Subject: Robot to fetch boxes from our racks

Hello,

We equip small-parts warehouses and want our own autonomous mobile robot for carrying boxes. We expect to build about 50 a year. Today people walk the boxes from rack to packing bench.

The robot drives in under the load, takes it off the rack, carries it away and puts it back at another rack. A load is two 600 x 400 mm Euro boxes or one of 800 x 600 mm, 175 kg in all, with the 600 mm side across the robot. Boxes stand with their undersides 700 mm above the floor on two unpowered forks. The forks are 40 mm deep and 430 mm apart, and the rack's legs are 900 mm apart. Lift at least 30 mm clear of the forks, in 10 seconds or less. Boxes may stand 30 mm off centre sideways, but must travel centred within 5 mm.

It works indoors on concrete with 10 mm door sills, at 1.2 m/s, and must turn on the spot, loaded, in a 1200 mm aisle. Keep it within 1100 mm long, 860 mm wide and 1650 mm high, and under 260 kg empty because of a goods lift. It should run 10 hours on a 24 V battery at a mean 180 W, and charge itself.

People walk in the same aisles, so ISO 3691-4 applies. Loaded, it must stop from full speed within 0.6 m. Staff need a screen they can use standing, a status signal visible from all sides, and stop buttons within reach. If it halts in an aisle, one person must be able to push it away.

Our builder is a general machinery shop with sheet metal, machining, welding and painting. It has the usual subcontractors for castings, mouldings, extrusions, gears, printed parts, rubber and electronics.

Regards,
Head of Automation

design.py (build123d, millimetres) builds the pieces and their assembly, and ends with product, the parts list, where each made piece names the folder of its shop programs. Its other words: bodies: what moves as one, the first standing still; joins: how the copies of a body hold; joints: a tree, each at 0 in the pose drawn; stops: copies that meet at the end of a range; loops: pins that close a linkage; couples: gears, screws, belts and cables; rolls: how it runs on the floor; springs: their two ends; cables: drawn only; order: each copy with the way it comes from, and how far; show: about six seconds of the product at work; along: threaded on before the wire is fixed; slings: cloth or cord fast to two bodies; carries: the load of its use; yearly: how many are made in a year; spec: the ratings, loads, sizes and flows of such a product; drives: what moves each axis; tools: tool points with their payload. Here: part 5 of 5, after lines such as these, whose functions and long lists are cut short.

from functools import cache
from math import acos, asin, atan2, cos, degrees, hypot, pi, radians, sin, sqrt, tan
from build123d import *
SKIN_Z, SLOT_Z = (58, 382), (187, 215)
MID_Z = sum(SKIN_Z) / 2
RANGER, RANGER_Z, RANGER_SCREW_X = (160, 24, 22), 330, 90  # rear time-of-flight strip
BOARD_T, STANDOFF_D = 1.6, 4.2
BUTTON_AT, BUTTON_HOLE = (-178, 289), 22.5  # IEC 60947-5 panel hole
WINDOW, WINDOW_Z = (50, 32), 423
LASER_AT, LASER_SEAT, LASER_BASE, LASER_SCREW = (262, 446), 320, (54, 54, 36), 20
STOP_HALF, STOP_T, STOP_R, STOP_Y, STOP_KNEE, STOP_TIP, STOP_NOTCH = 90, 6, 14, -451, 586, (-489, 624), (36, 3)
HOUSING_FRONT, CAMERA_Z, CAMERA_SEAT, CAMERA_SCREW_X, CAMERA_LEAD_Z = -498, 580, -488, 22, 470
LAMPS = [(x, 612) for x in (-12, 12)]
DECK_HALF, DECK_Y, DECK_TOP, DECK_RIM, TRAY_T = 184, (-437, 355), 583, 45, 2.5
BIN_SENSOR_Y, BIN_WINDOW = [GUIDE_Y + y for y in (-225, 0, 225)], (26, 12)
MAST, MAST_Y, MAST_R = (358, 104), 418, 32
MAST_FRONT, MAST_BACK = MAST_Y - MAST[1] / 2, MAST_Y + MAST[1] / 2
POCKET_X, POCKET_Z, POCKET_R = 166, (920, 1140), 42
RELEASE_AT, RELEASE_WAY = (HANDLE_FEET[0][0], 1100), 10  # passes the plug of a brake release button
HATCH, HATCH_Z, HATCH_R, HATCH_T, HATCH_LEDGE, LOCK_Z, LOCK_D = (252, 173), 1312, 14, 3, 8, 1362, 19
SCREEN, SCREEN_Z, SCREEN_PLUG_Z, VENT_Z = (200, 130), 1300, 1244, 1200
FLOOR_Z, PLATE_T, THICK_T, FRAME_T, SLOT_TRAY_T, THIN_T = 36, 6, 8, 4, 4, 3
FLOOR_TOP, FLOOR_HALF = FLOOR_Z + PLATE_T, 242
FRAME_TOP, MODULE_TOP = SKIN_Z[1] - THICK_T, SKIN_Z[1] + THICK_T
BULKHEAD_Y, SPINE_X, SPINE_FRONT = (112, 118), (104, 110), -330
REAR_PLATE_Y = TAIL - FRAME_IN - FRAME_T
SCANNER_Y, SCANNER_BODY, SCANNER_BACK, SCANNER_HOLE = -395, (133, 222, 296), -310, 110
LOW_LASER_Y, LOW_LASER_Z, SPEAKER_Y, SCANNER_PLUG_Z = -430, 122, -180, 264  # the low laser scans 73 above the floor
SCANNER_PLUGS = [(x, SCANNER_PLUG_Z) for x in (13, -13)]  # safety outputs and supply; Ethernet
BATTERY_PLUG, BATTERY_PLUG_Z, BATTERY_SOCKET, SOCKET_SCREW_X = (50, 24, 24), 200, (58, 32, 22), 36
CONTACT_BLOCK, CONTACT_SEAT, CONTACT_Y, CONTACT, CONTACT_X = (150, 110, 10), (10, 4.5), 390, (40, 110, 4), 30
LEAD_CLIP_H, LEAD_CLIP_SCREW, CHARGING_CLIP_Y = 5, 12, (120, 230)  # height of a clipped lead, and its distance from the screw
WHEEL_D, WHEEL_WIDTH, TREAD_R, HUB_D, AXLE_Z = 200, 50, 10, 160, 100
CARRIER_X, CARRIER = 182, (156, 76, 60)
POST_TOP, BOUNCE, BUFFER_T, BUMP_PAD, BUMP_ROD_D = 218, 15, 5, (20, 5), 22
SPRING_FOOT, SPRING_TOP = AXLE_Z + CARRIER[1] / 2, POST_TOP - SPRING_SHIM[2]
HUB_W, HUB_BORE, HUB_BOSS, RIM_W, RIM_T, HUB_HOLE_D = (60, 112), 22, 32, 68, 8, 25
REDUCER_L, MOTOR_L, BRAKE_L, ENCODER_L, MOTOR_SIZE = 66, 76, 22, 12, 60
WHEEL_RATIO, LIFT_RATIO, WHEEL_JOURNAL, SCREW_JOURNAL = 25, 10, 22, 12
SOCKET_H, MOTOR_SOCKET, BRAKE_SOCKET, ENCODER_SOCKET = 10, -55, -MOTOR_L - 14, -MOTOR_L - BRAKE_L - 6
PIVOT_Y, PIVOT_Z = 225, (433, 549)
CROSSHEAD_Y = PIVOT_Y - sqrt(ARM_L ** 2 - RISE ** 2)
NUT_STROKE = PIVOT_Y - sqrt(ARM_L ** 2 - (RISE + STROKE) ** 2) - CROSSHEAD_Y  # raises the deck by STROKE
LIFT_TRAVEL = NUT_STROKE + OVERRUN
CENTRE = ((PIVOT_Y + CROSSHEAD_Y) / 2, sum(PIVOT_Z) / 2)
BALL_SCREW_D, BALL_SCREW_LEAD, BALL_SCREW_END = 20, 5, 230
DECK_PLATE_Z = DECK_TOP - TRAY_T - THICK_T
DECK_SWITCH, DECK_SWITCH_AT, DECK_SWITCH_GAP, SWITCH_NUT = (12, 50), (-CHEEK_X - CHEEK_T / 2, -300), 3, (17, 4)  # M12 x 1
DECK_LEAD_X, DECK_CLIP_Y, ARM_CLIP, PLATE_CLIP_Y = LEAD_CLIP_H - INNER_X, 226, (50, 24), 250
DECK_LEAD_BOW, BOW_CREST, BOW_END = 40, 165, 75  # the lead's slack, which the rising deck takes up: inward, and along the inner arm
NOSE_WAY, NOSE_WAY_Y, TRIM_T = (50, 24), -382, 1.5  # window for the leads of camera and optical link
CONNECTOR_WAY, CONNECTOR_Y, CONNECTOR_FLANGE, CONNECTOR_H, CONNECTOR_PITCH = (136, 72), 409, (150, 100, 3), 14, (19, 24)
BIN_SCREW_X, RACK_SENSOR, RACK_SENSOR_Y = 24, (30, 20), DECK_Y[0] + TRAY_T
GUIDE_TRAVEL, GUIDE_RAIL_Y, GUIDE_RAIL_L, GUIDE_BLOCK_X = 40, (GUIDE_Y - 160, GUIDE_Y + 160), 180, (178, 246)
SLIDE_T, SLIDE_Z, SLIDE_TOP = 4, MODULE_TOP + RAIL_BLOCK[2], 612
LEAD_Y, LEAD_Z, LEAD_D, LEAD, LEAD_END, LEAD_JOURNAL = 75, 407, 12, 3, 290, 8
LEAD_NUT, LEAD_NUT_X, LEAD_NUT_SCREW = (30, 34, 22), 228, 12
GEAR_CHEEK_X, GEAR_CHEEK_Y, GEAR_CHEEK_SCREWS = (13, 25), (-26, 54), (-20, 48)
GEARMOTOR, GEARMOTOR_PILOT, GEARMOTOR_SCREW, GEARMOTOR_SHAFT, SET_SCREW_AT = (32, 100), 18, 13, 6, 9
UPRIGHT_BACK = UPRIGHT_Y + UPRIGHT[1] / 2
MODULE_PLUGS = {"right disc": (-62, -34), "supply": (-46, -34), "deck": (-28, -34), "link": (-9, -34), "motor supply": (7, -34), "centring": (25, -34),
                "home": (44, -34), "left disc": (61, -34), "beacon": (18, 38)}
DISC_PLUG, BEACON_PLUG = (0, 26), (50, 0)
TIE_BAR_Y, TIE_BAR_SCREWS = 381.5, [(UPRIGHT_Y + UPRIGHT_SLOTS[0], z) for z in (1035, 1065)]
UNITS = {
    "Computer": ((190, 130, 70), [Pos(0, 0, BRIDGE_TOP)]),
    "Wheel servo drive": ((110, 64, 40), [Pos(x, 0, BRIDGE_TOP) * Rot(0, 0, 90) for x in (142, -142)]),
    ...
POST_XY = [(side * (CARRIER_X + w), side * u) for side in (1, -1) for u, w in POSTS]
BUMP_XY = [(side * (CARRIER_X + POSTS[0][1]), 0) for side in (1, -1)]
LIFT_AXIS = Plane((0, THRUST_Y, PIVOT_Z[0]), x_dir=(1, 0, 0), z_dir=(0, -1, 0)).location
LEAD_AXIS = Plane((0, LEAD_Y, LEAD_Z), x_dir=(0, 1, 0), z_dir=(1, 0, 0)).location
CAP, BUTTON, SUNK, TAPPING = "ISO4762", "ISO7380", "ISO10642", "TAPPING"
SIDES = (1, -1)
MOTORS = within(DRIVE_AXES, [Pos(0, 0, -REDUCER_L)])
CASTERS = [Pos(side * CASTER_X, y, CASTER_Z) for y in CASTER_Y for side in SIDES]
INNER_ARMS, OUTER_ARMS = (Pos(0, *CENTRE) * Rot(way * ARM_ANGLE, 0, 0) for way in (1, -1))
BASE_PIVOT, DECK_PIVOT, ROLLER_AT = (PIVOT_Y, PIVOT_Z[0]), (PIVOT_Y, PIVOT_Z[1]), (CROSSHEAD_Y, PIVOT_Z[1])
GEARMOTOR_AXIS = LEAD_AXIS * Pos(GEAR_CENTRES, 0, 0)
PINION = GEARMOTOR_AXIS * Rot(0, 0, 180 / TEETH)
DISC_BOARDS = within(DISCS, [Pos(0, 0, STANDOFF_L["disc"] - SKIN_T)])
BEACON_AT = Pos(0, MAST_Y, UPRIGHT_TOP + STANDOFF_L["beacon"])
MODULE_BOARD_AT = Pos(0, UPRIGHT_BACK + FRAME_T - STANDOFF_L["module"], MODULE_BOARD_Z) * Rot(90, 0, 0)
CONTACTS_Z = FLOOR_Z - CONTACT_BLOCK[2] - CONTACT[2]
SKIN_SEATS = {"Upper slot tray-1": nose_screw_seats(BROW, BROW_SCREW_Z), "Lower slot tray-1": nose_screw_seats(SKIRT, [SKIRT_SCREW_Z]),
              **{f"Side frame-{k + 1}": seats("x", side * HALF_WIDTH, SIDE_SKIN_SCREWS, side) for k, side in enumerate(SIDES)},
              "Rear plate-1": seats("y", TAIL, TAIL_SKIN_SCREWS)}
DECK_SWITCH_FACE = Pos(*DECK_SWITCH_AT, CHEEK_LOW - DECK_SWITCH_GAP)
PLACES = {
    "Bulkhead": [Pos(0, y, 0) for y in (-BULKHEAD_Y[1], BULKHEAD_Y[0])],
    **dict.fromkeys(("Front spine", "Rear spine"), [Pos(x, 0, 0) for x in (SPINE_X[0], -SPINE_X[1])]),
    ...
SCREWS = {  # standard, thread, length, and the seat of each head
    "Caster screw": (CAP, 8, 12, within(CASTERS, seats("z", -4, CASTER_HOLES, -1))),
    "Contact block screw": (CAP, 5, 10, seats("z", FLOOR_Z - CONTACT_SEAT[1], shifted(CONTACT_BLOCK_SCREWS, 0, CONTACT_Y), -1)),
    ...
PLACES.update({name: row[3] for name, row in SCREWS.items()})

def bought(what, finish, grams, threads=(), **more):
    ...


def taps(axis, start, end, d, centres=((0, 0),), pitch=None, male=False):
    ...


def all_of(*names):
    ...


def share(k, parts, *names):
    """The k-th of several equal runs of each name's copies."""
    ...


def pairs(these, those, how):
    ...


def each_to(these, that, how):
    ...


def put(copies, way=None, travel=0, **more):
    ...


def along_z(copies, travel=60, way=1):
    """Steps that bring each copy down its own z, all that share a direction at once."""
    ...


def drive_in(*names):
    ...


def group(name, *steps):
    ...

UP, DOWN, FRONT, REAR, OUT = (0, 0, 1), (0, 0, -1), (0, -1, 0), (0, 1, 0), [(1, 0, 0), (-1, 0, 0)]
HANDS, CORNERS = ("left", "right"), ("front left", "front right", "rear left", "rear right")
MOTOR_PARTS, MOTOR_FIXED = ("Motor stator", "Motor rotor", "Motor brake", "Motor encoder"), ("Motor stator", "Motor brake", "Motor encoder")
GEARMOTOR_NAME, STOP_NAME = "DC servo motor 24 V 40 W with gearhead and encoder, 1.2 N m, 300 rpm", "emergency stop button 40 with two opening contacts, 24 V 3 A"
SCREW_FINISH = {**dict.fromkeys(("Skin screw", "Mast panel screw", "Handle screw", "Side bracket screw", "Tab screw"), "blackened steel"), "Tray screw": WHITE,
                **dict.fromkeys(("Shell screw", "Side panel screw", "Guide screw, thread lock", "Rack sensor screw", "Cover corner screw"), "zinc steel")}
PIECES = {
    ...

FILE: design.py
    "Stop switch": bought(STOP_NAME, "dark grey plastic", 35, taps("z", 0, -14, 22, pitch=1)),
    "Stop label": bought("yellow ring 45 for a stop button", "yellow plastic", 3),
    "Handle": bought("bow handle with brake release push button 24 V, on a 6 mm plug", "black plastic", 110),
    "Hatch lock": bought("cam lock 19", "chrome", 35),
    "Lock cam": bought("cam lock 19", "zinc steel", 15),
    **{name: {"bought": f"{kind} {'' if kind == TAPPING else 'M'}{d}x{length}", **({"finish": SCREW_FINISH[name]} if name in SCREW_FINISH else {})}
       for name, (kind, d, length, _) in SCREWS.items()},
}

BODIES = {"frame": ["Floor plate-1"]}
JOINTS, COUPLES, STOPS, SPRINGS = [], [], [], []
LIFT_BLOCKS, SLIDE_BLOCKS = share(0, 5, "Rail block"), [all_of("Rail block")[k:k + 4] for k in (2, 6)]
JOINS = [  # the chassis is MAG welded; guides, slides and scissor frames are TIG welded in jigs
    *pairs(all_of("Rivet nut"), [plate for plate, row in SKIN_SEATS.items() for _ in row], "crimp"),
    *each_to(all_of("Bulkhead", "Front spine", "Rear spine"), "Floor plate-1", "weld"),
    *each_to(all_of("Bulkhead", "Front spine", "Rear spine", "Side frame", "Rear plate"), "Top frame-1", "weld"),
    *each_to(all_of("Front spine", "Front caster plate", "Lower slot tray", "Upper slot tray", "Side frame"), "Bulkhead-1", "weld"),
    *each_to(all_of("Rear spine", "Rear caster plate", "Side frame"), "Bulkhead-2", "weld"),
    *pairs(all_of("Front caster plate", "Rear caster plate"), all_of("Front spine", "Rear spine"), "weld"),
    *pairs(all_of("Front caster plate", "Rear caster plate"), 2 * all_of("Side frame"), "weld"),
    *[join for plate in all_of("Nose plate", "Lower slot tray", "Upper slot tray") for join in each_to(all_of("Front spine"), plate, "weld")],
    *[join for plate in all_of("Battery bar", "Rear plate") for join in each_to(all_of("Rear spine"), plate, "weld")],
    *pairs(all_of("Cup seat"), all_of("Side frame"), "weld"),
    *[join for k in range(2) for plate in ("Slide foot", "Slide bar") for join in each_to(share(k, 2, "Slide rib"), f"{plate}-{k + 1}", "weld")],
    *each_to(all_of("Scissor arm")[:2], "Inner tube-1", "weld"),
    *each_to(all_of("Scissor arm")[2:], "Outer tube-1", "weld"),
    *pairs(all_of("Guide ramp"), all_of("Guide plate"), "weld"),
    *[join for k in range(4) for join in each_to(share(k, 4, "Arm bush", "Centre bush"), f"Scissor arm-{k + 1}", "press")],
    *pairs(all_of("Tread"), all_of("Wheel hub"), "overmould"),
    *pairs(all_of("Bump pad", "Button cup", "Light cap"), all_of("Bump rod", "Wheel panel", "Light ring"), "glue"),
    ["Nose edge trim-1", "Module plate-1", "glue"],
    ["Bellows-1", "Bellows frame-1", "glue"],
    *pairs(all_of("Dowel"), all_of("Thrust block", "Pivot block"), "press"),
    *each_to(all_of("Gear bearing inner", "Cross pin"), "Gear shaft-1", "press"),
    *each_to(all_of("Board standoff"), "Back plate-1", "press"),
    ["Thermal pad-1", "Back plate-1", "glue"],
    *each_to(all_of("Beacon standoff"), "Mast top plate-1", "press"),
    *each_to(all_of("Lamp"), "Camera housing-1", "glue"),
    *each_to(all_of("Droop buffer"), "Floor plate-1", "glue"),
    *pairs(all_of("Lead grommet"), all_of("Upright"), "glue"),
]


def joint(name, kind, on, moves, at, axis, **more):
    JOINTS.append({"name": name, "type": kind, "on": on, "moves": moves, "at": list(at), "axis": list(axis), **more})


for k, (hand, side) in enumerate(zip(HANDS, SIDES)):
    carrier, wheel, rotor, guide = (f"{hand} {body}" for body in ("carrier", "wheel", "rotor", "guide"))
    axle = (side * (CARRIER_X + RIM_W + WHEEL_WIDTH / 2), 0, AXLE_Z)
    BODIES[carrier] = share(k, 2, "Wheel carrier", "Post bush", "Wheel bearing outer", "Bearing cap", "Bearing cap screw", "Wheel reducer")
    BODIES[carrier] += share(k, 3, *MOTOR_FIXED, "Reducer screw", "Motor screw")
    BODIES[wheel] = share(k, 2, "Wheel shaft", "Wheel bearing inner", "Reducer key", "Wheel key", "Wheel hub", "Tread", "Wheel washer", "Wheel screw, thread lock",
                          "Wheel reducer output")
    BODIES[rotor] = [f"Motor rotor-{k + 1}", f"Wheel reducer input-{k + 1}"]
    BODIES[guide] = share(k, 2, "Slide foot", "Slide rib", "Slide bar", "Slide screw", "Guide plate", "Guide ramp", "Guide screw, thread lock")
    BODIES[guide] += SLIDE_BLOCKS[k] + all_of(f"{hand.title()} lead nut")
    joint(f"{hand} suspension", "slide", "frame", carrier, (*BUMP_XY[k], AXLE_Z), UP, range=[-BOUNCE, BOUNCE])
    joint(wheel, "hinge", carrier, wheel, axle, OUT[0])
    joint(rotor, "hinge", carrier, rotor, MOTORS[k].position, OUT[0])
    joint(guide, "slide", "frame", guide, (side * LEAD_NUT_X, GUIDE_RAIL_Y[1], SLIDE_Z), OUT[k], range=[0, GUIDE_TRAVEL])
    COUPLES.append({"follows": rotor, "drive": wheel, "ratio": WHEEL_RATIO, "between": [f"Wheel reducer input-{k + 1}", f"Wheel reducer output-{k + 1}"], "unit": True})
    STOPS += [{"joint": f"{hand} suspension", "at": at, "between": [f"Wheel carrier-{k + 1}", stop]}
              for at, stop in ((-BOUNCE, f"Droop buffer-{2 * k + 1}"), (BOUNCE, f"Bump pad-{k + 1}"))]
    STOPS += [{"joint": guide, "at": at, "between": [f"Slide foot-{k + 1}", f"Stop post-{k + 1}"]} for at in (0, GUIDE_TRAVEL)]
    SPRINGS += [{"copy": copy, "from": ["frame", [x, y, SPRING_TOP]], "to": [carrier, [x, y, SPRING_FOOT]]}
                for copy, (x, y) in zip(share(k, 2, "Suspension spring"), POST_XY[2 * k:])]
    JOINS += each_to(share(k, 2, "Post bush"), f"Wheel carrier-{k + 1}", "press")
    JOINS += each_to(share(k, 2, "Wheel bearing inner"), f"Wheel shaft-{k + 1}", "press")
    JOINS += each_to(share(k, 2, "Disc standoff"), f"Wheel panel-{k + 1}", "press")

for k, corner in enumerate(CORNERS):
    fork, wheel = f"{corner} caster fork", f"{corner} caster wheel"
    BODIES.update({fork: [f"Caster fork-{k + 1}"], wheel: [f"Caster wheel-{k + 1}"]})
    joint(f"{corner} swivel", "hinge", "frame", fork, CASTERS[k].position, UP)
    joint(wheel, "hinge", fork, wheel, PLACES["Caster wheel"][k].position, OUT[0])

AXLE_PARTS, DECK_CLIP = ("Axle washer", "Axle screw, thread lock"), ("Deck lead clip", "Deck clip screw")
BODIES.update({
    "crosshead": all_of("Crosshead", "Crosshead pin", "Crosshead pin screw", "Crosshead screw", "Ball nut", "Ball nut screw") + LIFT_BLOCKS,
    "ball screw": all_of("Ball screw", "Ball screw key", "Thrust bearing inner", "Locknut", "Lift reducer output"),
    "lift rotor": ["Motor rotor-3", "Lift reducer input-1"],
    "inner arms": ["Inner tube-1"] + share(0, 2, "Scissor arm", "Arm bush", "Centre bush") + share(1, 3, *DECK_CLIP),
    "outer arms": ["Outer tube-1", "Deck axle-2"] + share(1, 2, "Scissor arm", "Arm bush", "Centre bush") + share(2, 3, *AXLE_PARTS)
    + all_of("Centre axle", "Centre washer", "Centre screw, thread lock", "Track roller"),
    "deck": ["Deck axle-1"] + share(1, 3, *AXLE_PARTS) + all_of("Axle spacer", "Deck cheek", "Deck plate", "Deck tray", "Cheek screw", "Bellows frame",
                                                                "Bellows screw", "Tray screw", "Bin sensor", "Rack sensor", "Rack sensor screw",
                                                                "Deck sensor screw") + share(2, 3, *DECK_CLIP),
    "lead screws": all_of("Gear shaft", "Gear bearing inner", "Left lead screw", "Right lead screw", "Cross pin"),
    "pinion": all_of("Pinion", "Set screw", "Centring motor shaft"),
})
joint("lift", "slide", "frame", "crosshead", (0, CROSSHEAD_Y, PIVOT_Z[0]), REAR, range=[0, LIFT_TRAVEL])
joint("ball screw", "hinge", "frame", "ball screw", LIFT_AXIS.position, REAR)
joint("lift rotor", "hinge", "frame", "lift rotor", MOTORS[2].position, REAR)
joint("inner arms", "hinge", "crosshead", "inner arms", (0, CROSSHEAD_Y, PIVOT_Z[0]), OUT[0])
joint("outer arms", "hinge", "frame", "outer arms", (0, *BASE_PIVOT), OUT[0])
joint("deck", "hinge", "inner arms", "deck", (0, *DECK_PIVOT), OUT[0])
joint("lead screws", "hinge", "frame", "lead screws", LEAD_AXIS.position, OUT[0])
joint("pinion", "hinge", "frame", "pinion", GEARMOTOR_AXIS.position, OUT[0])
STOPS += [{"joint": "lift", "at": 0, "between": ["Deck cheek-1", "Deck rest-1"]}, {"joint": "lift", "at": LIFT_TRAVEL, "between": ["Crosshead-1", "Thrust block-1"]}]
COUPLES += [
    {"follows": "ball screw", "drive": "lift", "ratio": -360 / BALL_SCREW_LEAD, "between": ["Ball screw-1", "Ball nut-1"], "unit": True},
    {"follows": "lift rotor", "drive": "ball screw", "ratio": LIFT_RATIO, "between": ["Lift reducer input-1", "Lift reducer output-1"], "unit": True},
    {"follows": "lead screws", "drive": "left guide", "ratio": -360 / LEAD, "between": ["Left lead screw-1", "Left lead nut-1"], "unit": True},
    {"follows": "right guide", "drive": "lead screws", "ratio": -LEAD / 360, "between": ["Right lead nut-1", "Right lead screw-1"], "unit": True},
    {"follows": "pinion", "drive": "lead screws", "ratio": -1, "between": ["Pinion-1", "Gear shaft-1"]},
]


def motor_steps(k, axis, n, back):
    """Reducer and motor of the k-th drive, from behind."""
    return [put([f"{axis} reducer{part}-{n}" for part in ("", " output", " input")], back, 60), put(share(k, 3, "Reducer screw"), back, 80),
            put(share(k, 3, *MOTOR_PARTS), back, 60), put(share(k, 3, "Motor screw"), back, 120)]


def drive_unit(k):
    hand, out, inward, n = HANDS[k], OUT[k], OUT[1 - k], k + 1
    ring_pair = lambda number: [f"Wheel bearing {ring}-{number}" for ring in ("inner", "outer")]
    return [
        group(f"{hand} shaft", put(f"Wheel shaft-{n}"), put(ring_pair(2 * k + 1), inward, 60), put(ring_pair(2 * k + 2), out, 60),
              put(f"Reducer key-{n}", (0, SIDES[k], 0), 20)),
        group(f"{hand} drive", put(f"Wheel carrier-{n}"), *along_z(share(k, 2, "Post bush"), 30, -1), put(f"@{hand} shaft", out, 100), put(f"Bearing cap-{n}", out, 50),
              put(share(k, 2, "Bearing cap screw"), out, 50), *motor_steps(k, "Wheel", n, inward), put(f"Wheel key-{n}", (0, SIDES[k], 0), 20)),
        put(f"@{hand} drive", UP, 340)]


def wheel_on(k):
    return [group(f"{HANDS[k]} tyre", put(f"Wheel hub-{k + 1}"), put(f"Tread-{k + 1}", OUT[k], 60)), put(f"@{HANDS[k]} tyre", OUT[k], 100),
            put(f"Wheel washer-{k + 1}", OUT[k], 60)]


def side_frame_on(k):
    name = f"{HANDS[k]} side frame"
    return [group(name, put(f"Side frame-{k + 1}"), put(f"Cup seat-{k + 1}", OUT[1 - k], 10)), put(f"@{name}", OUT[k], 30)]


def deck_clip(k):
    return [step for copy in share(k, 3, *DECK_CLIP) for step in along_z([copy], 15)]


def scissor_frame(k, name, tube):
    return group(name, put(tube), *[put(arm, out, 20) for arm, out in zip(share(k, 2, "Scissor arm"), OUT)], *along_z(share(k, 2, "Arm bush", "Centre bush"), 20))


def stop_button(n, out):
    back = [-v for v in out]
    return [put([f"Stop button-{n}", f"Stop stem-{n}"], out, 50), put(f"Stop switch-{n}", back, 50)]


def wheel_panel(k):
    hand, out, inward, n = HANDS[k], OUT[k], OUT[1 - k], k + 1
    return [group(f"{hand} panel", put(f"Wheel panel-{n}"), put(share(k, 2, "Disc standoff"), inward, 15), put(f"Disc board-{n}", out, 20),
                  put(share(k, 2, "Disc board screw"), out, 20),
                  put(f"Light ring-{n}", out, 20), put(share(k, 2, "Ring screw"), inward, 20), put(f"Light cap-{n}", out, 20), put(f"Button cup-{n}", inward, 20),
                  put(f"Stop label-{n}", out, 40), *stop_button(n, out)),
            put(f"@{hand} panel", out, 80)]

def corner_shells(k):
    hand, out, inward, n = HANDS[k], OUT[k], OUT[1 - k], k + 1
    return [group(f"{hand} rear shell", put(f"{hand.title()} rear corner-1"), put(f"Side laser-{n}", out, 30), put(share(k, 2, "Side laser screw"), inward, 20),
                  put(f"{hand.title()} pod-1", out, 80), put(share(k, 2, "Pod screw"), inward, 20)),
            put(f"@{hand} rear shell", REAR, 280), put(f"{hand.title()} front corner-1", UP, 160)]


def guide_on(k):
    name = f"{HANDS[k]} slide"
    return [group(name, put(f"Slide foot-{k + 1}"), put(share(k, 2, "Slide rib"), UP, 20), put(f"Slide bar-{k + 1}", OUT[k], 20)), put(f"@{name}", UP, 200)]


def guide_covers(k):
    hand, n = HANDS[k], k + 1
    return [group(f"{hand} ramp", put(f"Guide plate-{n}"), put(f"Guide ramp-{n}", OUT[1 - k], 60)), put(f"@{hand} ramp", UP, 130),
            put(f"{hand.title()} side panel-1", OUT[k], 40)]


def both_sides(steps):
    return steps(0) + steps(1)


def from_sides(name, travel):
    return [put(share(k, 2, name), OUT[k], travel) for k in range(2)]


ORDER = [
    # Chassis
    put("Floor plate-1"), put(all_of("Bulkhead"), UP, 50), put(all_of("Front spine"), FRONT, 150), put(all_of("Rear spine"), REAR, 400),
    *from_sides("Front caster plate", 230), *from_sides("Rear caster plate", 230),
    put("Nose plate-1", FRONT, 80), put("Lower slot tray-1", FRONT, 380), put("Upper slot tray-1", FRONT, 380), put("Battery bar-1", UP, 140),
    put("Rear plate-1", REAR, 30), *both_sides(side_frame_on), put("Top frame-1", UP, 30),
    *along_z(all_of("Rivet nut"), 20),  # set once the weldment is drilled and coated
    # Running gear
    *[put(share(k, 4, "Caster plate", "Caster fork", "Caster wheel"), DOWN, 140) for k in range(4)], *drive_in("Caster screw"),
    put("Contact block-1", DOWN, 30), *drive_in("Contact block screw"), put(all_of("Charging contact"), DOWN, 30), *drive_in("Contact screw"),
    put(all_of("Charging lead clip"), DOWN, 30), *drive_in("Charging clip screw"),
    put("Battery socket-1", path=[[0, -30, 0], [0, 0, 210]]), put(all_of("Socket screw"), path=[[0, -30, 0], [0, 0, 210]]),
    put(all_of("Guide post"), UP, 350), put(share(0, 2, "Post washer"), DOWN, 10), *drive_in("Post foot screw"), put(all_of("Droop buffer"), UP, 350),
    *both_sides(drive_unit),
    put(all_of("Suspension spring"), UP, 260), put(all_of("Spring shim"), UP, 200),
    # The bridge is drawn down on M8 studs in the posts, which are then changed one by one for its screws
    group("bridge", put("Suspension bridge-1"), put(all_of("Bump rod"), DOWN, 20), *drive_in("Bump rod screw"), put(all_of("Bump pad"), DOWN, 20)),
    put("@bridge", UP, 240), put(share(1, 2, "Post washer"), UP, 10), *drive_in("Post head screw"), *both_sides(wheel_on), *drive_in("Wheel screw, thread lock"),
    # Electrics of the base
    put("Speaker-1", path=[[0, 0, 5], [0, -140, 0], [0, 0, -100]]), *drive_in("Speaker screw"), put("Low laser-1", DOWN, 130), *drive_in("Low laser screw"),
    group("scanner", put(all_of("Safety scanner", "Scanner window")), put("Scanner bracket-1", REAR, 30), *drive_in("Scanner screw")), put("@scanner", UP, 220),
    *drive_in("Scanner foot screw"),
    put(all_of("Reserve battery", "Computer", "Wheel servo drive", "Safety controller", "Brake relay", "Brake chopper", "Converter", "Contactor", "Main relay", "Fuse block",
               "Motor fuse block", "Control fuse"), UP, 260),
    *drive_in("Base unit screw", "Tray unit screw"),
    put("Rear ranger-1", REAR, 40), *drive_in("Ranger screw"),
    # Top module
    group("lift drive", put(all_of("Ball screw", "Ball nut")), put("Crosshead-1", REAR, 260), *drive_in("Ball nut screw"), put("Thrust block-1", REAR, 100),
          *[put(share(k, 2, "Thrust bearing inner", "Thrust bearing outer"), REAR, 100) for k in (1, 0)], put("Locknut-1", REAR, 70), put("Thrust sleeve-1", REAR, 70),
          put("Ball screw key-1", OUT[0], 70), *motor_steps(2, "Lift", 1, REAR), put("Dowel-1", DOWN, 30)),
    *[group(f"{hand} pivot", put(f"Pivot block-{k + 1}"), put(f"Dowel-{k + 2}", DOWN, 30)) for k, hand in enumerate(HANDS)],
    group("gear case", put("Gear cheek-1"), put(share(0, 2, "Gear bearing inner", "Gear bearing outer"), OUT[1], 20),
          put(all_of("Centring motor", "Centring motor shaft"), OUT[0], 40),
          *drive_in("Gearmotor screw"), put("Pinion-1", OUT[1], 40), put("Set screw-1", Plane(PINION).x_dir, 40), put("Gear shaft-1", OUT[1], 80),
          put(share(1, 2, "Gear bearing inner", "Gear bearing outer"), OUT[1], 40), put("Gear cheek-2", OUT[1], 40)),
    group("deck switch", put("Switch bracket-1"), put("Deck switch-1", UP, 40), put("Switch nut-1", UP, 40), put("Switch nut-2", DOWN, 30)),
    scissor_frame(0, "inner frame", "Inner tube-1"), scissor_frame(1, "outer frame", "Outer tube-1"),
    group("back plate", put("Back plate-1"), put(all_of("Board standoff"), REAR, 20), put("Thermal pad-1", FRONT, 20),
          put(all_of("Module board", "Network switch", "Antenna"), FRONT, 30), *drive_in("Module board screw", "Mast unit screw")),
    group("module", put("Module plate-1"), put(all_of("Lift rail", "Guide rail"), UP, 30), *drive_in("Rail screw"), put(LIFT_BLOCKS, FRONT, 200),
          *[put(blocks, out, 220) for blocks, out in zip(SLIDE_BLOCKS, OUT)], put(all_of("Stop post"), UP, 40), *drive_in("Stop post screw"),
          put(all_of("Home spacer"), UP, 40), put(all_of("Limit switch", "Home switch", "Lift servo drive", "Module connector"), UP, 40),
          *drive_in("Module unit screw", "Home switch screw", "Connector screw"),
          put("@lift drive", UP, 100), *drive_in("Crosshead screw"),
          *[put(f"@{hand} pivot", UP, 100) for hand in HANDS], put(all_of("Deck rest", "Nose edge trim"), UP, 100), *deck_clip(0),
          *drive_in("Block foot screw", "Deck rest screw"), put("@gear case", UP, 100), *drive_in("Gear cheek screw"),
          *[put(all_of(f"{hand} lead screw", f"{hand} lead nut"), out, 330) for hand, out in zip(("Left", "Right"), OUT)], put(all_of("Cross pin"), UP, 100),
          put("@inner frame", UP, 120), *deck_clip(1), *from_sides("Crosshead pin", 60), *drive_in("Crosshead pin screw"),
          put("@outer frame", UP, 200), put(all_of("Pivot shim"), UP, 100), put("Base axle-1", OUT[0], 500),
          put("Centre axle-1", OUT[0], 300), *along_z(all_of("Centre washer"), 20), *drive_in("Centre screw, thread lock"),
          put("@deck switch", OUT[1], 60), *drive_in("Switch bracket screw"),
          put(all_of("Deck axle"), OUT[0], 300), *from_sides("Axle spacer", 40), *from_sides("Track roller", 40), *from_sides("Deck cheek", 40),
          *along_z(all_of("Axle washer"), 20), *drive_in("Axle screw, thread lock"),
          put(all_of("Cover post", "Shell bracket", "Upright"), UP, 200), *drive_in("Cover post screw", "Bracket screw", "Upright foot screw"),
          put(all_of("Slot nut"), UP, 1020), *from_sides("Lead grommet", 50), put(all_of("Gusset"), UP, 1050), *drive_in("Gusset screw", "Gusset foot screw"),
          put("Tie bar-1", FRONT, 40), *drive_in("Tie bar screw"), put("@back plate", REAR, 60), *drive_in("Back plate screw")),
    put("@module", UP, 40), *drive_in("Module screw"), *both_sides(guide_on), *drive_in("Slide screw"),
    # Shell and deck
    group("camera head", put("Camera housing-1"), put(all_of("Camera", "Lamp"), REAR, 50), *drive_in("Camera screw")),
    group("end stop", put("Stop plate-1"), put("Optical link-1", FRONT, 30), *drive_in("Link screw")),
    put("@end stop", UP, 250), *drive_in("Stop plate screw"), put("Front shell-1", FRONT, 80), put("@camera head", FRONT, 30), *drive_in("Housing screw"),
    *both_sides(corner_shells), *drive_in("Shell screw", "Corner foot screw"),
    *along_z(all_of("Badge"), 20), *drive_in("Badge screw"), put("Top cover-1", UP, 950),
    put(all_of("Bellows", "Bellows frame"), UP, 950), *drive_in("Cover screw", "Cover corner screw"),
    *both_sides(guide_covers), *drive_in("Guide screw, thread lock", "Side panel screw", "Side bracket screw"),
    group("deck top", put("Deck plate-1"), put(all_of("Bin sensor"), DOWN, 30), *drive_in("Deck sensor screw"), *deck_clip(2)),
    group("tray", put("Deck tray-1"), put("Rack sensor-1", REAR, 20), *drive_in("Rack sensor screw")),
    put(all_of("Left mast foot", "Right mast foot"), UP, 900), *drive_in("Mast foot screw"), put(all_of("Panel tab"), FRONT, 10), *drive_in("Tab screw"),
    put("@deck top", UP, 100), *drive_in("Cheek screw", "Bellows screw"), put("@tray", UP, 100), *drive_in("Tray screw"),
    # Mast
    put("Mast middle-1", UP, 620),
    *from_sides("Handle spacer", 30), *from_sides("Handle", 30), *drive_in("Handle screw"),
    group("head", put("Mast head-1"),
          put("Hatch-1", path=[[0, 0, 12], [0, -40, 0]], turn={"at": [0, MAST_FRONT + HATCH_T, HATCH_Z - HATCH[1] / 2], "axis": [1, 0, 0], "angle": 18}),
          put("Hatch lock-1", FRONT, 30), put("Lock cam-1", path=[[0, 15, 0], [0, 0, 90]])),
    put("@head", UP, 270), put("Screen-1", REAR, 30), *drive_in("Screen screw"), put("Mast panel-1", path=[[0, 0, 6], [0, -20, 0]]), *drive_in("Mast panel screw"),
    put(all_of("Panel clip"), FRONT, 20), *drive_in("Clip screw"),
    group("beacon", put("Mast top plate-1"), put(all_of("Beacon standoff"), DOWN, 20), put("Beacon board-1", UP, 50), *drive_in("Beacon screw")),
    put("@beacon", UP, 30), *drive_in("Top plate screw"),
    group("band", put("Light band-1"), *stop_button(3, UP)), put("@band", UP, 50), *drive_in("Band screw"),
    # Battery and skins
    put("Battery-1", REAR, 380), *drive_in("Battery screw"), *both_sides(wheel_panel), put("Front skin-1", FRONT, 320), put("Skirt-1", FRONT, 320),
    *[put(f"Rear skin-{k + 1}", (side, 1, 0), 100) for k, side in enumerate(SIDES)], put("Battery door-1", REAR, 20), *drive_in("Skin screw"),
]

# ==== Wiring
# Rails
#   Battery 25.6 V, 100 A, 200 A for 10 s: pack -> socket -> main relay and its 63 A fuse, 2 x 16 mm2. The pack's gauge and thermistor -> socket -> computer, by CAN.
#     The charging contacts feed the pack's charge port, 26 A, 2 x 6 mm2; its protection board keeps them dead until they meet the dock.
#   Control lead, 2 A: live side of the main relay -> control fuse (twin 6 mm2) -> operator panel, whose key and buttons close the relay (0.5 mm2 cores).
#   Motor rail 25.6 V, 63 A: main relay -> contactor 1 -> contactor 2 -> motor fuse block (twin 16 mm2), and from there, each on its own lead,
#     left drive, right drive and lift drive (twin 10 mm2, 30 A slow), brake chopper (twin 4 mm2, 30 A slow) and the centring bridge U3 of the
#     module board (twin 1.5 mm2, 5 A). The chopper burns what the motors give back, 32 A at most, when the pack is full or the contactors are open.
#     It switches at 31 V, above the pack's highest voltage, so that it stays off on the charger.
#     The rail's return meets the logic rail's nowhere behind the contactors: the drives' logic is isolated, and so is the module board's bridge.
#     A wheel draws 21 A at its rating, and 60 A for a second; lift and centring run only while the wheels stand.
#   Logic rail 25.6 V, 12 A: main relay -> fuse block (twin 6 mm2) -> computer, reserve battery, converter, network switch and module board
#     (twin 1.5 mm2, 10 A fuses). The drives' bus cables bring it from the computer to their logic; it reaches no motor.
#     The reserve battery passes it on to safety controller and brake relay. When the rail is dead, it feeds them itself, but only for 5 min after a press of
#     a handle's button, so that the brakes still fall in if the supply fails. Its lead to the controller also has the two cores that feed and sense the buttons.
#   Sensor rail 12 V, 8 A: converter -> computer, whose ports feed lasers, ranger, camera and optical link in their data cables.
#   5 V, 0.5 A: the module board's converter, for its controller and the centring motor's encoder. The screen is fed through its Ethernet cable.
# Stop circuit
#   The three stop buttons and the safety scanner have separate inputs on the safety controller. Its instant outputs go to each drive's quick-stop input;
#     its delayed outputs hold both contactors, each drive's safe torque off and the brake relay.
#   Scanner (safe stop 2): laden, the motors brake at 2 m/s2, from 1.2 m/s in 0.6 s and 0.36 m; that is 415 N a wheel of the 510 N that it grips.
#     Empty, they brake at 1.5 m/s2, in 0.8 s and 0.48 m, since the casters are lightly loaded.
#     They then hold the robot, power on and standstill monitored, and it drives on when the field is clear. At full speed the field is 0.9 m long.
#   Stop button, or a ramp or standstill that isn't kept (safe stop 1): the same ramp; at standstill, or after 1 s at most, the delayed outputs drop.
#     The four motors lose their supply, and the three spring brakes (0.5 A each, fed only by the brake relay) fall in. They brake a moving robot
#     only if a drive or the supply fails, with 500 N a wheel.
#   Each drive's yellow lead also brings its brake request and its encoder's count, by which the safety controller picks the scanner's field.
#   While a handle's button is held, the safety controller frees the wheels' brakes with the motor rail cut; it needs no computer for that.
# Loads and inputs
#   Wheel motors and lift motor (21 A, 60 A peak): each has a motor and an encoder cable to its servo drive. Upper limit switch and deck switch -> lift drive.
#     The deck switch doesn't halt the lift: from there it creeps down with limited torque, until the rests carry the deck and the screw is slack.
#   Centring motor (1.7 A, 3.2 A peak), its encoder and the home switch -> module board, which stops the guides by position, at the width of the load.
#   Bin and rack sensors -> module board, in one chain. The safety scanner's ranges -> computer, by Ethernet, for mapping.
#   Light discs and beacon (0.1 A each) -> module board, Q1 to Q9, a switch for each colour of each. Speaker and antennas -> computer. Camera lamps -> camera.
#   No two plugs of the module board fit each other's place, but for the three lamps', which are wired alike.
#   The top module's leads part at the module connector, behind the battery door; camera and optical link have plugs of their own. There is no fan.
# Twin leads are flat, and are drawn by their thickness; plugs, lugs, ties and the solder at the charging contacts are left out
RED_LEAD, POWER_LEAD, MOTOR_LEAD, DATA_LEAD, SAFETY_LEAD, SIGNAL_LEAD = "red rubber", "black rubber", "orange rubber", "green rubber", "yellow rubber", "grey rubber"


def socket(place, at=(0, 0, 0), out=UP, on="frame"):
    """Where a cable starts or ends: its body, its point, and the way that it leaves."""
    point = (place * Pos(*at)).position
    return on, point, (place * Pos(*(Vector(at) + Vector(out)))).position - point


def port(name, along, k=0):
    """In the row on top of a boxed unit."""
    size, places = UNITS[name]
    return socket(places[k], (along, 0, size[2]))


def plug(name):
    return socket(MODULE_BOARD_AT, (*MODULE_PLUGS[name], BOARD_T))


def to(x=None, y=None, z=None, on="frame"):
    return on, (x, y, z)


def cable(d, finish, start, *steps, end):
    """Straight runs from corner to corner, each bent to a radius of four diameters; the last corner lies before the socket at its end."""
    corners = [start[:2]]
    for body, moved in steps:
        corners.append((body, Vector(*[old if new is None else new for old, new in zip(corners[-1][1], moved)])))
    before = end[1] + end[2] * (corners[-1][1] - end[1]).dot(end[2])
    corners += [(end[0], before)] * ((before - corners[-1][1]).length > 1) + [end[:2]]
    runs = [b[1] - a[1] for a, b in zip(corners, corners[1:])]
    room = [run.length * (0.49 if 0 < k < len(runs) - 1 else 0.95) for k, run in enumerate(runs)]
    points = [(*start[:2], runs[0])]
    for k, (body, corner) in enumerate(corners[1:-1]):
        reach = min((4 * d + 1) * tan(radians(runs[k].get_angle(runs[k + 1]) / 2)), room[k], room[k + 1])
        points += [(body, corner - runs[k].normalized() * reach, runs[k]), (body, corner + runs[k + 1].normalized() * reach, runs[k + 1])]
    points.append((*end[:2], runs[-1]))
    return {"d": d, "finish": finish, "through": [[body, [round(v, 1) for v in point], [round(v, 3) for v in way.normalized()]] for body, point, way in points]}


def motor_socket(k, along, on="frame"):
    return socket(MOTORS[k], (0, MOTOR_SIZE / 2 + SOCKET_H, along), REAR, on)


def stop_socket(k):
    return socket(PLACES["Stop switch"][k], (0, 0, -38), DOWN)


def sensor_socket(y, way, below=LEAD_CLIP_H):
    return socket(Pos(0, y, DECK_PLATE_Z - below), out=(0, way, 0), on="deck")


def beside_arm(along, inward=0):
    """A corner of the deck's lead, level with its clip on the inner arm."""
    return to(*(INNER_ARMS * Pos(DECK_LEAD_X + inward, along, ARM_CLIP[1])).position, on="inner arms")


def up_the_mast(name):
    return to(z=540), to(x=MODULE_PLUGS[name][0], y=TIE_BAR_Y + 4.5, z=1000)


def battery_socket(x, out=FRONT):
    _, height, depth = BATTERY_SOCKET
    return socket(Pos(x, BULKHEAD_Y[0] - depth / 2, BATTERY_PLUG_Z), (0, out[1] * depth / 2, out[2] * height / 2), out)


def connector(column, row, out):
    """A place of the module connector, on its upper or lower face."""
    z = MODULE_TOP + CONNECTOR_FLANGE[2] + CONNECTOR_H if out == UP else SKIN_Z[1] - CONNECTOR_H
    return socket(Pos(column * CONNECTOR_PITCH[0], CONNECTOR_Y + row * CONNECTOR_PITCH[1], z), out=out)


def parted(d, finish, start, in_base, place, in_module, end):
    """The two leads of a line that passes the module connector."""
    return [cable(d, finish, start, *in_base, end=connector(*place, DOWN)), cable(d, finish, connector(*place, UP), *in_module, end=end)]


def from_computer(d, finish, column, *in_module, end):
    return parted(d, finish, port("Computer", column * CONNECTOR_PITCH[0]), [to(z=320)], (column, -1), in_module, end)


def scanner_socket(k):
    x, z = SCANNER_PLUGS[k]
    return socket(Pos(x, SCANNER_BACK + 14, z), out=REAR)


MIDDLE_ROW, REAR_ROW = CONNECTOR_Y, CONNECTOR_Y + CONNECTOR_PITCH[1]
CABLES = [
    # Battery and motor rail
    cable(8, RED_LEAD, battery_socket(-12), to(y=58), to(x=-90), to(x=-152, y=96), to(z=272), end=port("Main relay", -14)),
    cable(8, POWER_LEAD, battery_socket(12), to(y=42), to(x=-90, z=184), to(x=-176, y=96), to(z=286), end=port("Main relay", 2)),
    cable(4, DATA_LEAD, battery_socket(9, UP), to(z=320), end=port("Computer", 9)),
    cable(8, POWER_LEAD, port("Main relay", 18), to(z=272), end=port("Contactor", 18)),
    cable(8, POWER_LEAD, port("Contactor", 0), to(z=260), end=port("Contactor", 0, 1)),
    cable(8, POWER_LEAD, port("Contactor", 32, 1), to(z=260), end=port("Motor fuse block", 38)),
    cable(7, POWER_LEAD, port("Motor fuse block", 20), to(z=296), to(y=40), end=port("Wheel servo drive", 40)),
    cable(7, POWER_LEAD, port("Motor fuse block", 2), to(z=296), to(y=238), to(x=-142), end=port("Wheel servo drive", 40, 1)),
    *parted(7, POWER_LEAD, port("Motor fuse block", -16), [to(z=329), to(y=MIDDLE_ROW)], (2, 0), [to(z=472)], port("Lift servo drive", 38)),
    *parted(5, POWER_LEAD, port("Motor fuse block", -34), [to(z=310), to(y=MIDDLE_ROW)], (0, 0), up_the_mast("motor supply"), plug("motor supply")),
    cable(6, POWER_LEAD, port("Motor fuse block", -25), to(z=286), to(y=226), to(x=-200), end=port("Brake chopper", -15)),
    # Control lead, logic and sensor rails
    cable(6, POWER_LEAD, port("Main relay", 34), to(z=248), end=port("Control fuse", 30)),
    *parted(4, SIGNAL_LEAD, port("Control fuse", -30), [to(z=338), to(y=355), to(x=-176, y=MIDDLE_ROW)], (-3, 0),
            [to(z=540), to(x=-76, y=424, z=800), to(y=410, z=1060), to(z=1170), to(x=-14, z=1205)], socket(Pos(-14, UPRIGHT_BACK + FRAME_T, SCREEN_PLUG_Z), out=FRONT)),
    cable(6, POWER_LEAD, port("Main relay", -32), to(z=248), end=port("Fuse block", -36)),
    cable(5, POWER_LEAD, port("Fuse block", -24), to(z=258), to(y=-200), to(x=-225, z=295), end=port("Converter", -25)),
    cable(5, POWER_LEAD, port("Reserve battery", -12), to(z=301), to(y=-165), end=port("Brake relay", -38)),
    cable(5, POWER_LEAD, port("Fuse block", 0), to(z=311), to(y=-345), end=port("Reserve battery", 8)),
    cable(5, POWER_LEAD, port("Reserve battery", 28), to(z=311), to(x=190), end=port("Safety controller", -24)),
    cable(5, POWER_LEAD, port("Fuse block", 12), to(z=334), to(x=28), end=port("Computer", 28)),
    *parted(5, POWER_LEAD, port("Fuse block", 24), [to(z=329), to(y=362), to(x=-198, y=MIDDLE_ROW)], (-2, 0), up_the_mast("supply"), plug("supply")),
    *parted(5, POWER_LEAD, port("Fuse block", 36), [to(z=320), to(y=362), to(x=-198, y=MIDDLE_ROW)], (-1, 0), [to(z=540), to(x=-36, y=401, z=1000)],
            port("Network switch", -36)),
    cable(5, POWER_LEAD, port("Converter", 25), to(z=328), to(x=-66), end=port("Computer", -66)),
    # Lift
    cable(7, MOTOR_LEAD, motor_socket(2, MOTOR_SOCKET), to(z=505), to(x=66), to(y=55, z=484), to(y=215), end=port("Lift servo drive", 6)),
    cable(4, DATA_LEAD, motor_socket(2, ENCODER_SOCKET), to(z=490), to(x=-18, y=70), to(y=200, z=480), end=port("Lift servo drive", -18)),
    *from_computer(5, DATA_LEAD, 1, to(z=456), end=port("Lift servo drive", 22)),
    cable(3, SIGNAL_LEAD, socket(DECK_SWITCH_FACE, (0, 0, -DECK_SWITCH[1]), DOWN), to(z=395), to(y=-80), to(x=-60.5), to(y=246), to(z=460),
          end=port("Lift servo drive", -44)),
    cable(3, SIGNAL_LEAD, socket(UNITS["Limit switch"][1][0], (0, -6, 8.5), FRONT), to(y=-224), to(x=-60.5), to(y=240), to(z=463.5), end=port("Lift servo drive", -30)),
    # Centring, and the deck's sensors, whose lead follows the arms round their pivots
    cable(5, MOTOR_LEAD, socket(GEARMOTOR_AXIS, (0, 0, GEAR_CHEEK_X[1] + GEARMOTOR[1])), to(x=146), to(z=494), to(y=310), to(x=85), to(x=28, y=375),
          *up_the_mast("centring"), end=plug("centring")),
    cable(3, SIGNAL_LEAD, socket(UNITS["Home switch"][1][0], (-11, 0, 8), (-1, 0, 0)), to(x=154), to(z=503), to(y=322), to(x=90), to(x=46, y=375),
          *up_the_mast("home"), end=plug("home")),
    cable(3, SIGNAL_LEAD, sensor_socket(RACK_SENSOR_Y + RACK_SENSOR[1], 1, 2), end=sensor_socket(BIN_SENSOR_Y[0] - 8, -1, 2)),
    *[cable(4, SIGNAL_LEAD, sensor_socket(a + 8, 1), end=sensor_socket(b - 8, -1)) for a, b in zip(BIN_SENSOR_Y, BIN_SENSOR_Y[1:])],
    cable(4, SIGNAL_LEAD, sensor_socket(BIN_SENSOR_Y[2] + 8, 1), to(y=255, on="deck"), to(x=DECK_LEAD_X, on="deck"), to(y=200, on="deck"),
          beside_arm(BOW_CREST, DECK_LEAD_BOW), beside_arm(BOW_END), to(y=-70, z=510, on="inner arms"), to(z=474, on="outer arms"),
          to(y=236, z=MODULE_TOP + LEAD_CLIP_H), to(y=278), to(z=484), to(x=-28, y=374), *up_the_mast("deck"), end=plug("deck")),
    # Stop circuit
    cable(5, SAFETY_LEAD, port("Safety controller", -64), to(z=311), to(x=SCANNER_PLUGS[0][0]), end=scanner_socket(0)),
    cable(4, SAFETY_LEAD, port("Safety controller", -54), to(z=319), to(x=-142), end=port("Wheel servo drive", -28, 1)),
    cable(4, DATA_LEAD, port("Safety controller", -44), to(z=327), to(x=76), end=port("Computer", 76)),
    cable(4, SAFETY_LEAD, port("Safety controller", -34), to(z=335), to(x=-232), to(y=BUTTON_AT[0]), end=stop_socket(1)),
    cable(4, SAFETY_LEAD, port("Safety controller", -14), to(z=308), end=port("Brake relay", 5)),
    cable(4, SAFETY_LEAD, port("Safety controller", -4), to(z=320), to(y=-200), to(x=142), end=port("Wheel servo drive", -28)),
    *[cable(4, SAFETY_LEAD, port("Safety controller", along), to(z=310), to(y=125), end=port("Contactor", -18, k)) for k, along in enumerate((6, 45))],
    *parted(4, SAFETY_LEAD, port("Safety controller", 16), [to(z=319), to(y=360), to(x=181, y=MIDDLE_ROW)], (1, 0), [to(z=472)], port("Lift servo drive", -6)),
    *parted(4, SAFETY_LEAD, port("Safety controller", 26), [to(z=329), to(y=365), to(x=172, y=REAR_ROW)], (2, 1),
            [to(z=540), to(x=84, z=700), to(z=1320), to(x=0, y=MAST_Y - 22, z=1360), to(y=MAST_Y, z=1392)], stop_socket(2)),
    cable(4, SAFETY_LEAD, port("Safety controller", 36), to(z=332), to(y=BUTTON_AT[0]), end=stop_socket(0)),
    *[lead for side, along, z, column in ((1, 54, 320, 1), (-1, 63, 311, -2)) for lead in parted(
        3, SAFETY_LEAD, port("Safety controller", along), [to(z=z), to(y=345), to(x=182, y=REAR_ROW)], (column, 1),
        [to(z=780), to(x=side * 98, y=RELEASE_AT[0], z=980)], socket(Pos(side * POCKET_X, *RELEASE_AT), out=(-side, 0, 0)))],
    *parted(4, SIGNAL_LEAD, port("Brake relay", 15), [to(z=338), to(y=340), to(x=141, y=MIDDLE_ROW)], (3, 0),
            [to(z=484), to(x=36, y=350), to(x=0, y=200, z=492)], motor_socket(2, BRAKE_SOCKET)),
    # Sensors, sound and data
    cable(5, DATA_LEAD, scanner_socket(1), to(y=-245), to(z=334), end=port("Computer", -28)),
    cable(4, SIGNAL_LEAD, socket(Pos(0, SPEAKER_Y, FLOOR_TOP + 42)), to(z=120), to(y=-88), to(z=318), end=port("Computer", -47)),
    cable(5, DATA_LEAD, socket(Pos(0, LOW_LASER_Y, LOW_LASER_Z)), to(z=150), to(y=-230), to(x=-42, y=-102), to(z=337), end=port("Computer", -76)),
    cable(4, DATA_LEAD, socket(Pos(-9, REAR_PLATE_Y + FRAME_T - RANGER[2], RANGER_Z), out=FRONT), to(y=420), to(y=300, z=320), to(y=0), end=port("Computer", -9)),
    cable(4, DATA_LEAD, socket(Pos(0, CAMERA_SEAT + 12, CAMERA_Z), out=REAR), to(y=STOP_Y - 4), to(z=CAMERA_LEAD_Z - 4), to(y=-415), to(x=12, y=NOSE_WAY_Y), to(z=356),
          to(x=66, y=-200), to(y=-140, z=326), end=port("Computer", 66)),
    cable(4, DATA_LEAD, socket(Pos(0, STOP_Y, WINDOW_Z), out=REAR), to(y=NOSE_WAY_Y), to(z=356), to(x=47, y=-200), to(y=-140, z=326), end=port("Computer", 47)),
    *[cable(1.5, SIGNAL_LEAD, socket(Pos(x, CAMERA_SEAT + 4, z), out=DOWN), end=socket(Pos(x, CAMERA_SEAT + 4, CAMERA_Z + 10))) for x, z in LAMPS],
    *from_computer(5, DATA_LEAD, 0, *up_the_mast("link"), end=plug("link")),
    *from_computer(5, DATA_LEAD, -1, to(z=540), to(y=401, z=1000), end=port("Network switch", -19)),
    cable(5, DATA_LEAD, port("Network switch", 0), to(y=401), end=socket(Pos(0, UPRIGHT_BACK + FRAME_T, SCREEN_PLUG_Z), out=FRONT)),
    cable(3, SIGNAL_LEAD, plug("beacon"), to(y=MAST_Y), to(z=1440), end=socket(BEACON_AT, (*BEACON_PLUG, BOARD_T))),
]
for k, (hand, side) in enumerate(zip(HANDS, SIDES)):
    carrier = f"{hand} carrier"
    CABLES += [
        cable(6, (RED_LEAD, POWER_LEAD)[k], socket(Pos(side * CONTACT_X, CONTACT_Y - CONTACT[1] / 2, CONTACTS_Z + 3), out=FRONT), to(y=320),
              to(y=270, z=FLOOR_Z - LEAD_CLIP_H), to(y=75), to(z=100), to(x=side * 18, y=BULKHEAD_Y[0] - BATTERY_SOCKET[2] / 2, z=150),
              end=battery_socket(side * 18, DOWN)),
        *[cable(d, finish, motor_socket(k, along, carrier), to(z=z, on=carrier), to(y=y), to(x=side * x), to(z=top), end=port("Wheel servo drive", at, k))
          for d, finish, along, z, y, x, top, at in ((7, MOTOR_LEAD, MOTOR_SOCKET, 182, -102, 142, 302, -40), (4, DATA_LEAD, ENCODER_SOCKET, 196, -88, 120, 330, -16))],
        cable(4, SIGNAL_LEAD, motor_socket(k, BRAKE_SOCKET, carrier), to(z=166, on=carrier), to(y=(-88, -98)[k]), to(x=(185, 171)[k]), to(z=304),
              end=port("Brake relay", (-10, -24)[k])),
        cable(4, DATA_LEAD, port("Computer", side * 86), to(z=316), end=port("Wheel servo drive", 0, k)),
        *from_computer(5, DATA_LEAD, 2 * side, to(z=LASER_AT[1]), to(x=side * 100, y=326), to(x=side * 215), to(x=side * 275, y=LASER_AT[0]),
                       end=socket(PLACES["Side laser"][k], out=DOWN)),
        *from_computer(3, POWER_LEAD, 3 * side, to(z=540), to(x=side * 92, y=420, z=760), to(z=1300), to(x=side * 55, y=402, z=1340), end=port("Antenna", 0, k)),
        *parted(3, SIGNAL_LEAD, socket(DISC_BOARDS[k], (DISC_PLUG[0], DISC_PLUG[1] - 3, BOARD_T + 3), FRONT),
                [to(z=MID_Z), to(x=side * 288), to(z=276), to(y=200), to(y=340, z=338), to(x=side * 195, y=REAR_ROW)], (3 * side, 1), up_the_mast(f"{hand} disc"),
                plug(f"{hand} disc")),
    ]

product = {
    "name": "Autonomous mobile bin transport robot",
    "yearly": 50,
    "pieces": PIECES,
    "bodies": BODIES,
    "joins": JOINS,
    "joints": JOINTS,
    "stops": STOPS,
    "loops": [{"between": ["inner arms", "outer arms"], "at": [0, *CENTRE], "axis": [1, 0, 0]},
              {"between": ["deck", "outer arms"], "type": "slot", "at": [0, *ROLLER_AT], "axis": [1, 0, 0], "along": [0, 1, 0]}],
    "couples": COUPLES,
    "springs": SPRINGS,
    "slings": [["Bellows-1", "frame", "deck"]],
    "rolls": {"along": list(FRONT), "wheels": [[f"{hand} wheel", f"Tread-{k + 1}"] for k, hand in enumerate(HANDS)]
              + [[f"{corner} caster wheel", f"Caster wheel-{k + 1}"] for k, corner in enumerate(CORNERS)]},
    "drives": [
        *[{"joint": f"{hand} wheel", "by": [f"Motor stator-{k + 1}", f"Motor rotor-{k + 1}"], "rated": 29, "peak": 80, "speed": 690, "brake": True}
          for k, hand in enumerate(HANDS)],
        {"joint": "lift", "by": ["Motor stator-3", "Motor rotor-3"], "rated": 13000, "peak": 26000, "speed": 18, "brake": True},  # at the nut; 25 mm/s at the deck
        {"joint": "left guide", "by": ["Centring motor-1", "Centring motor shaft-1"], "rated": 600, "peak": 1200, "speed": 15},
    ],
    "tools": [{"on": "Deck tray-1", "at": [0, sum(DECK_Y) / 2, DECK_TOP], "payload_kg": 175}],
    "carries": [{"on": ["Deck tray-1"], "newtons": 1720}],
    "cables": CABLES,
    "order": ORDER,
    "show": [{"light": True, "seconds": 0.3}, {"move": {"roll": 500, "left guide": GUIDE_TRAVEL}, "seconds": 1.6}, {"move": {"lift": NUT_STROKE}, "seconds": 1.6},
             {"move": {"roll": 0}, "seconds": 1.2}, {"move": {"lift": 0}, "seconds": 1.3}, {"move": {"left guide": 0}, "seconds": 0.7}],
    "spec": {"size": [None, 1000, 1500], "grams": 240000, "volts": 24, "watts": 180, "run_hours": 10},
}
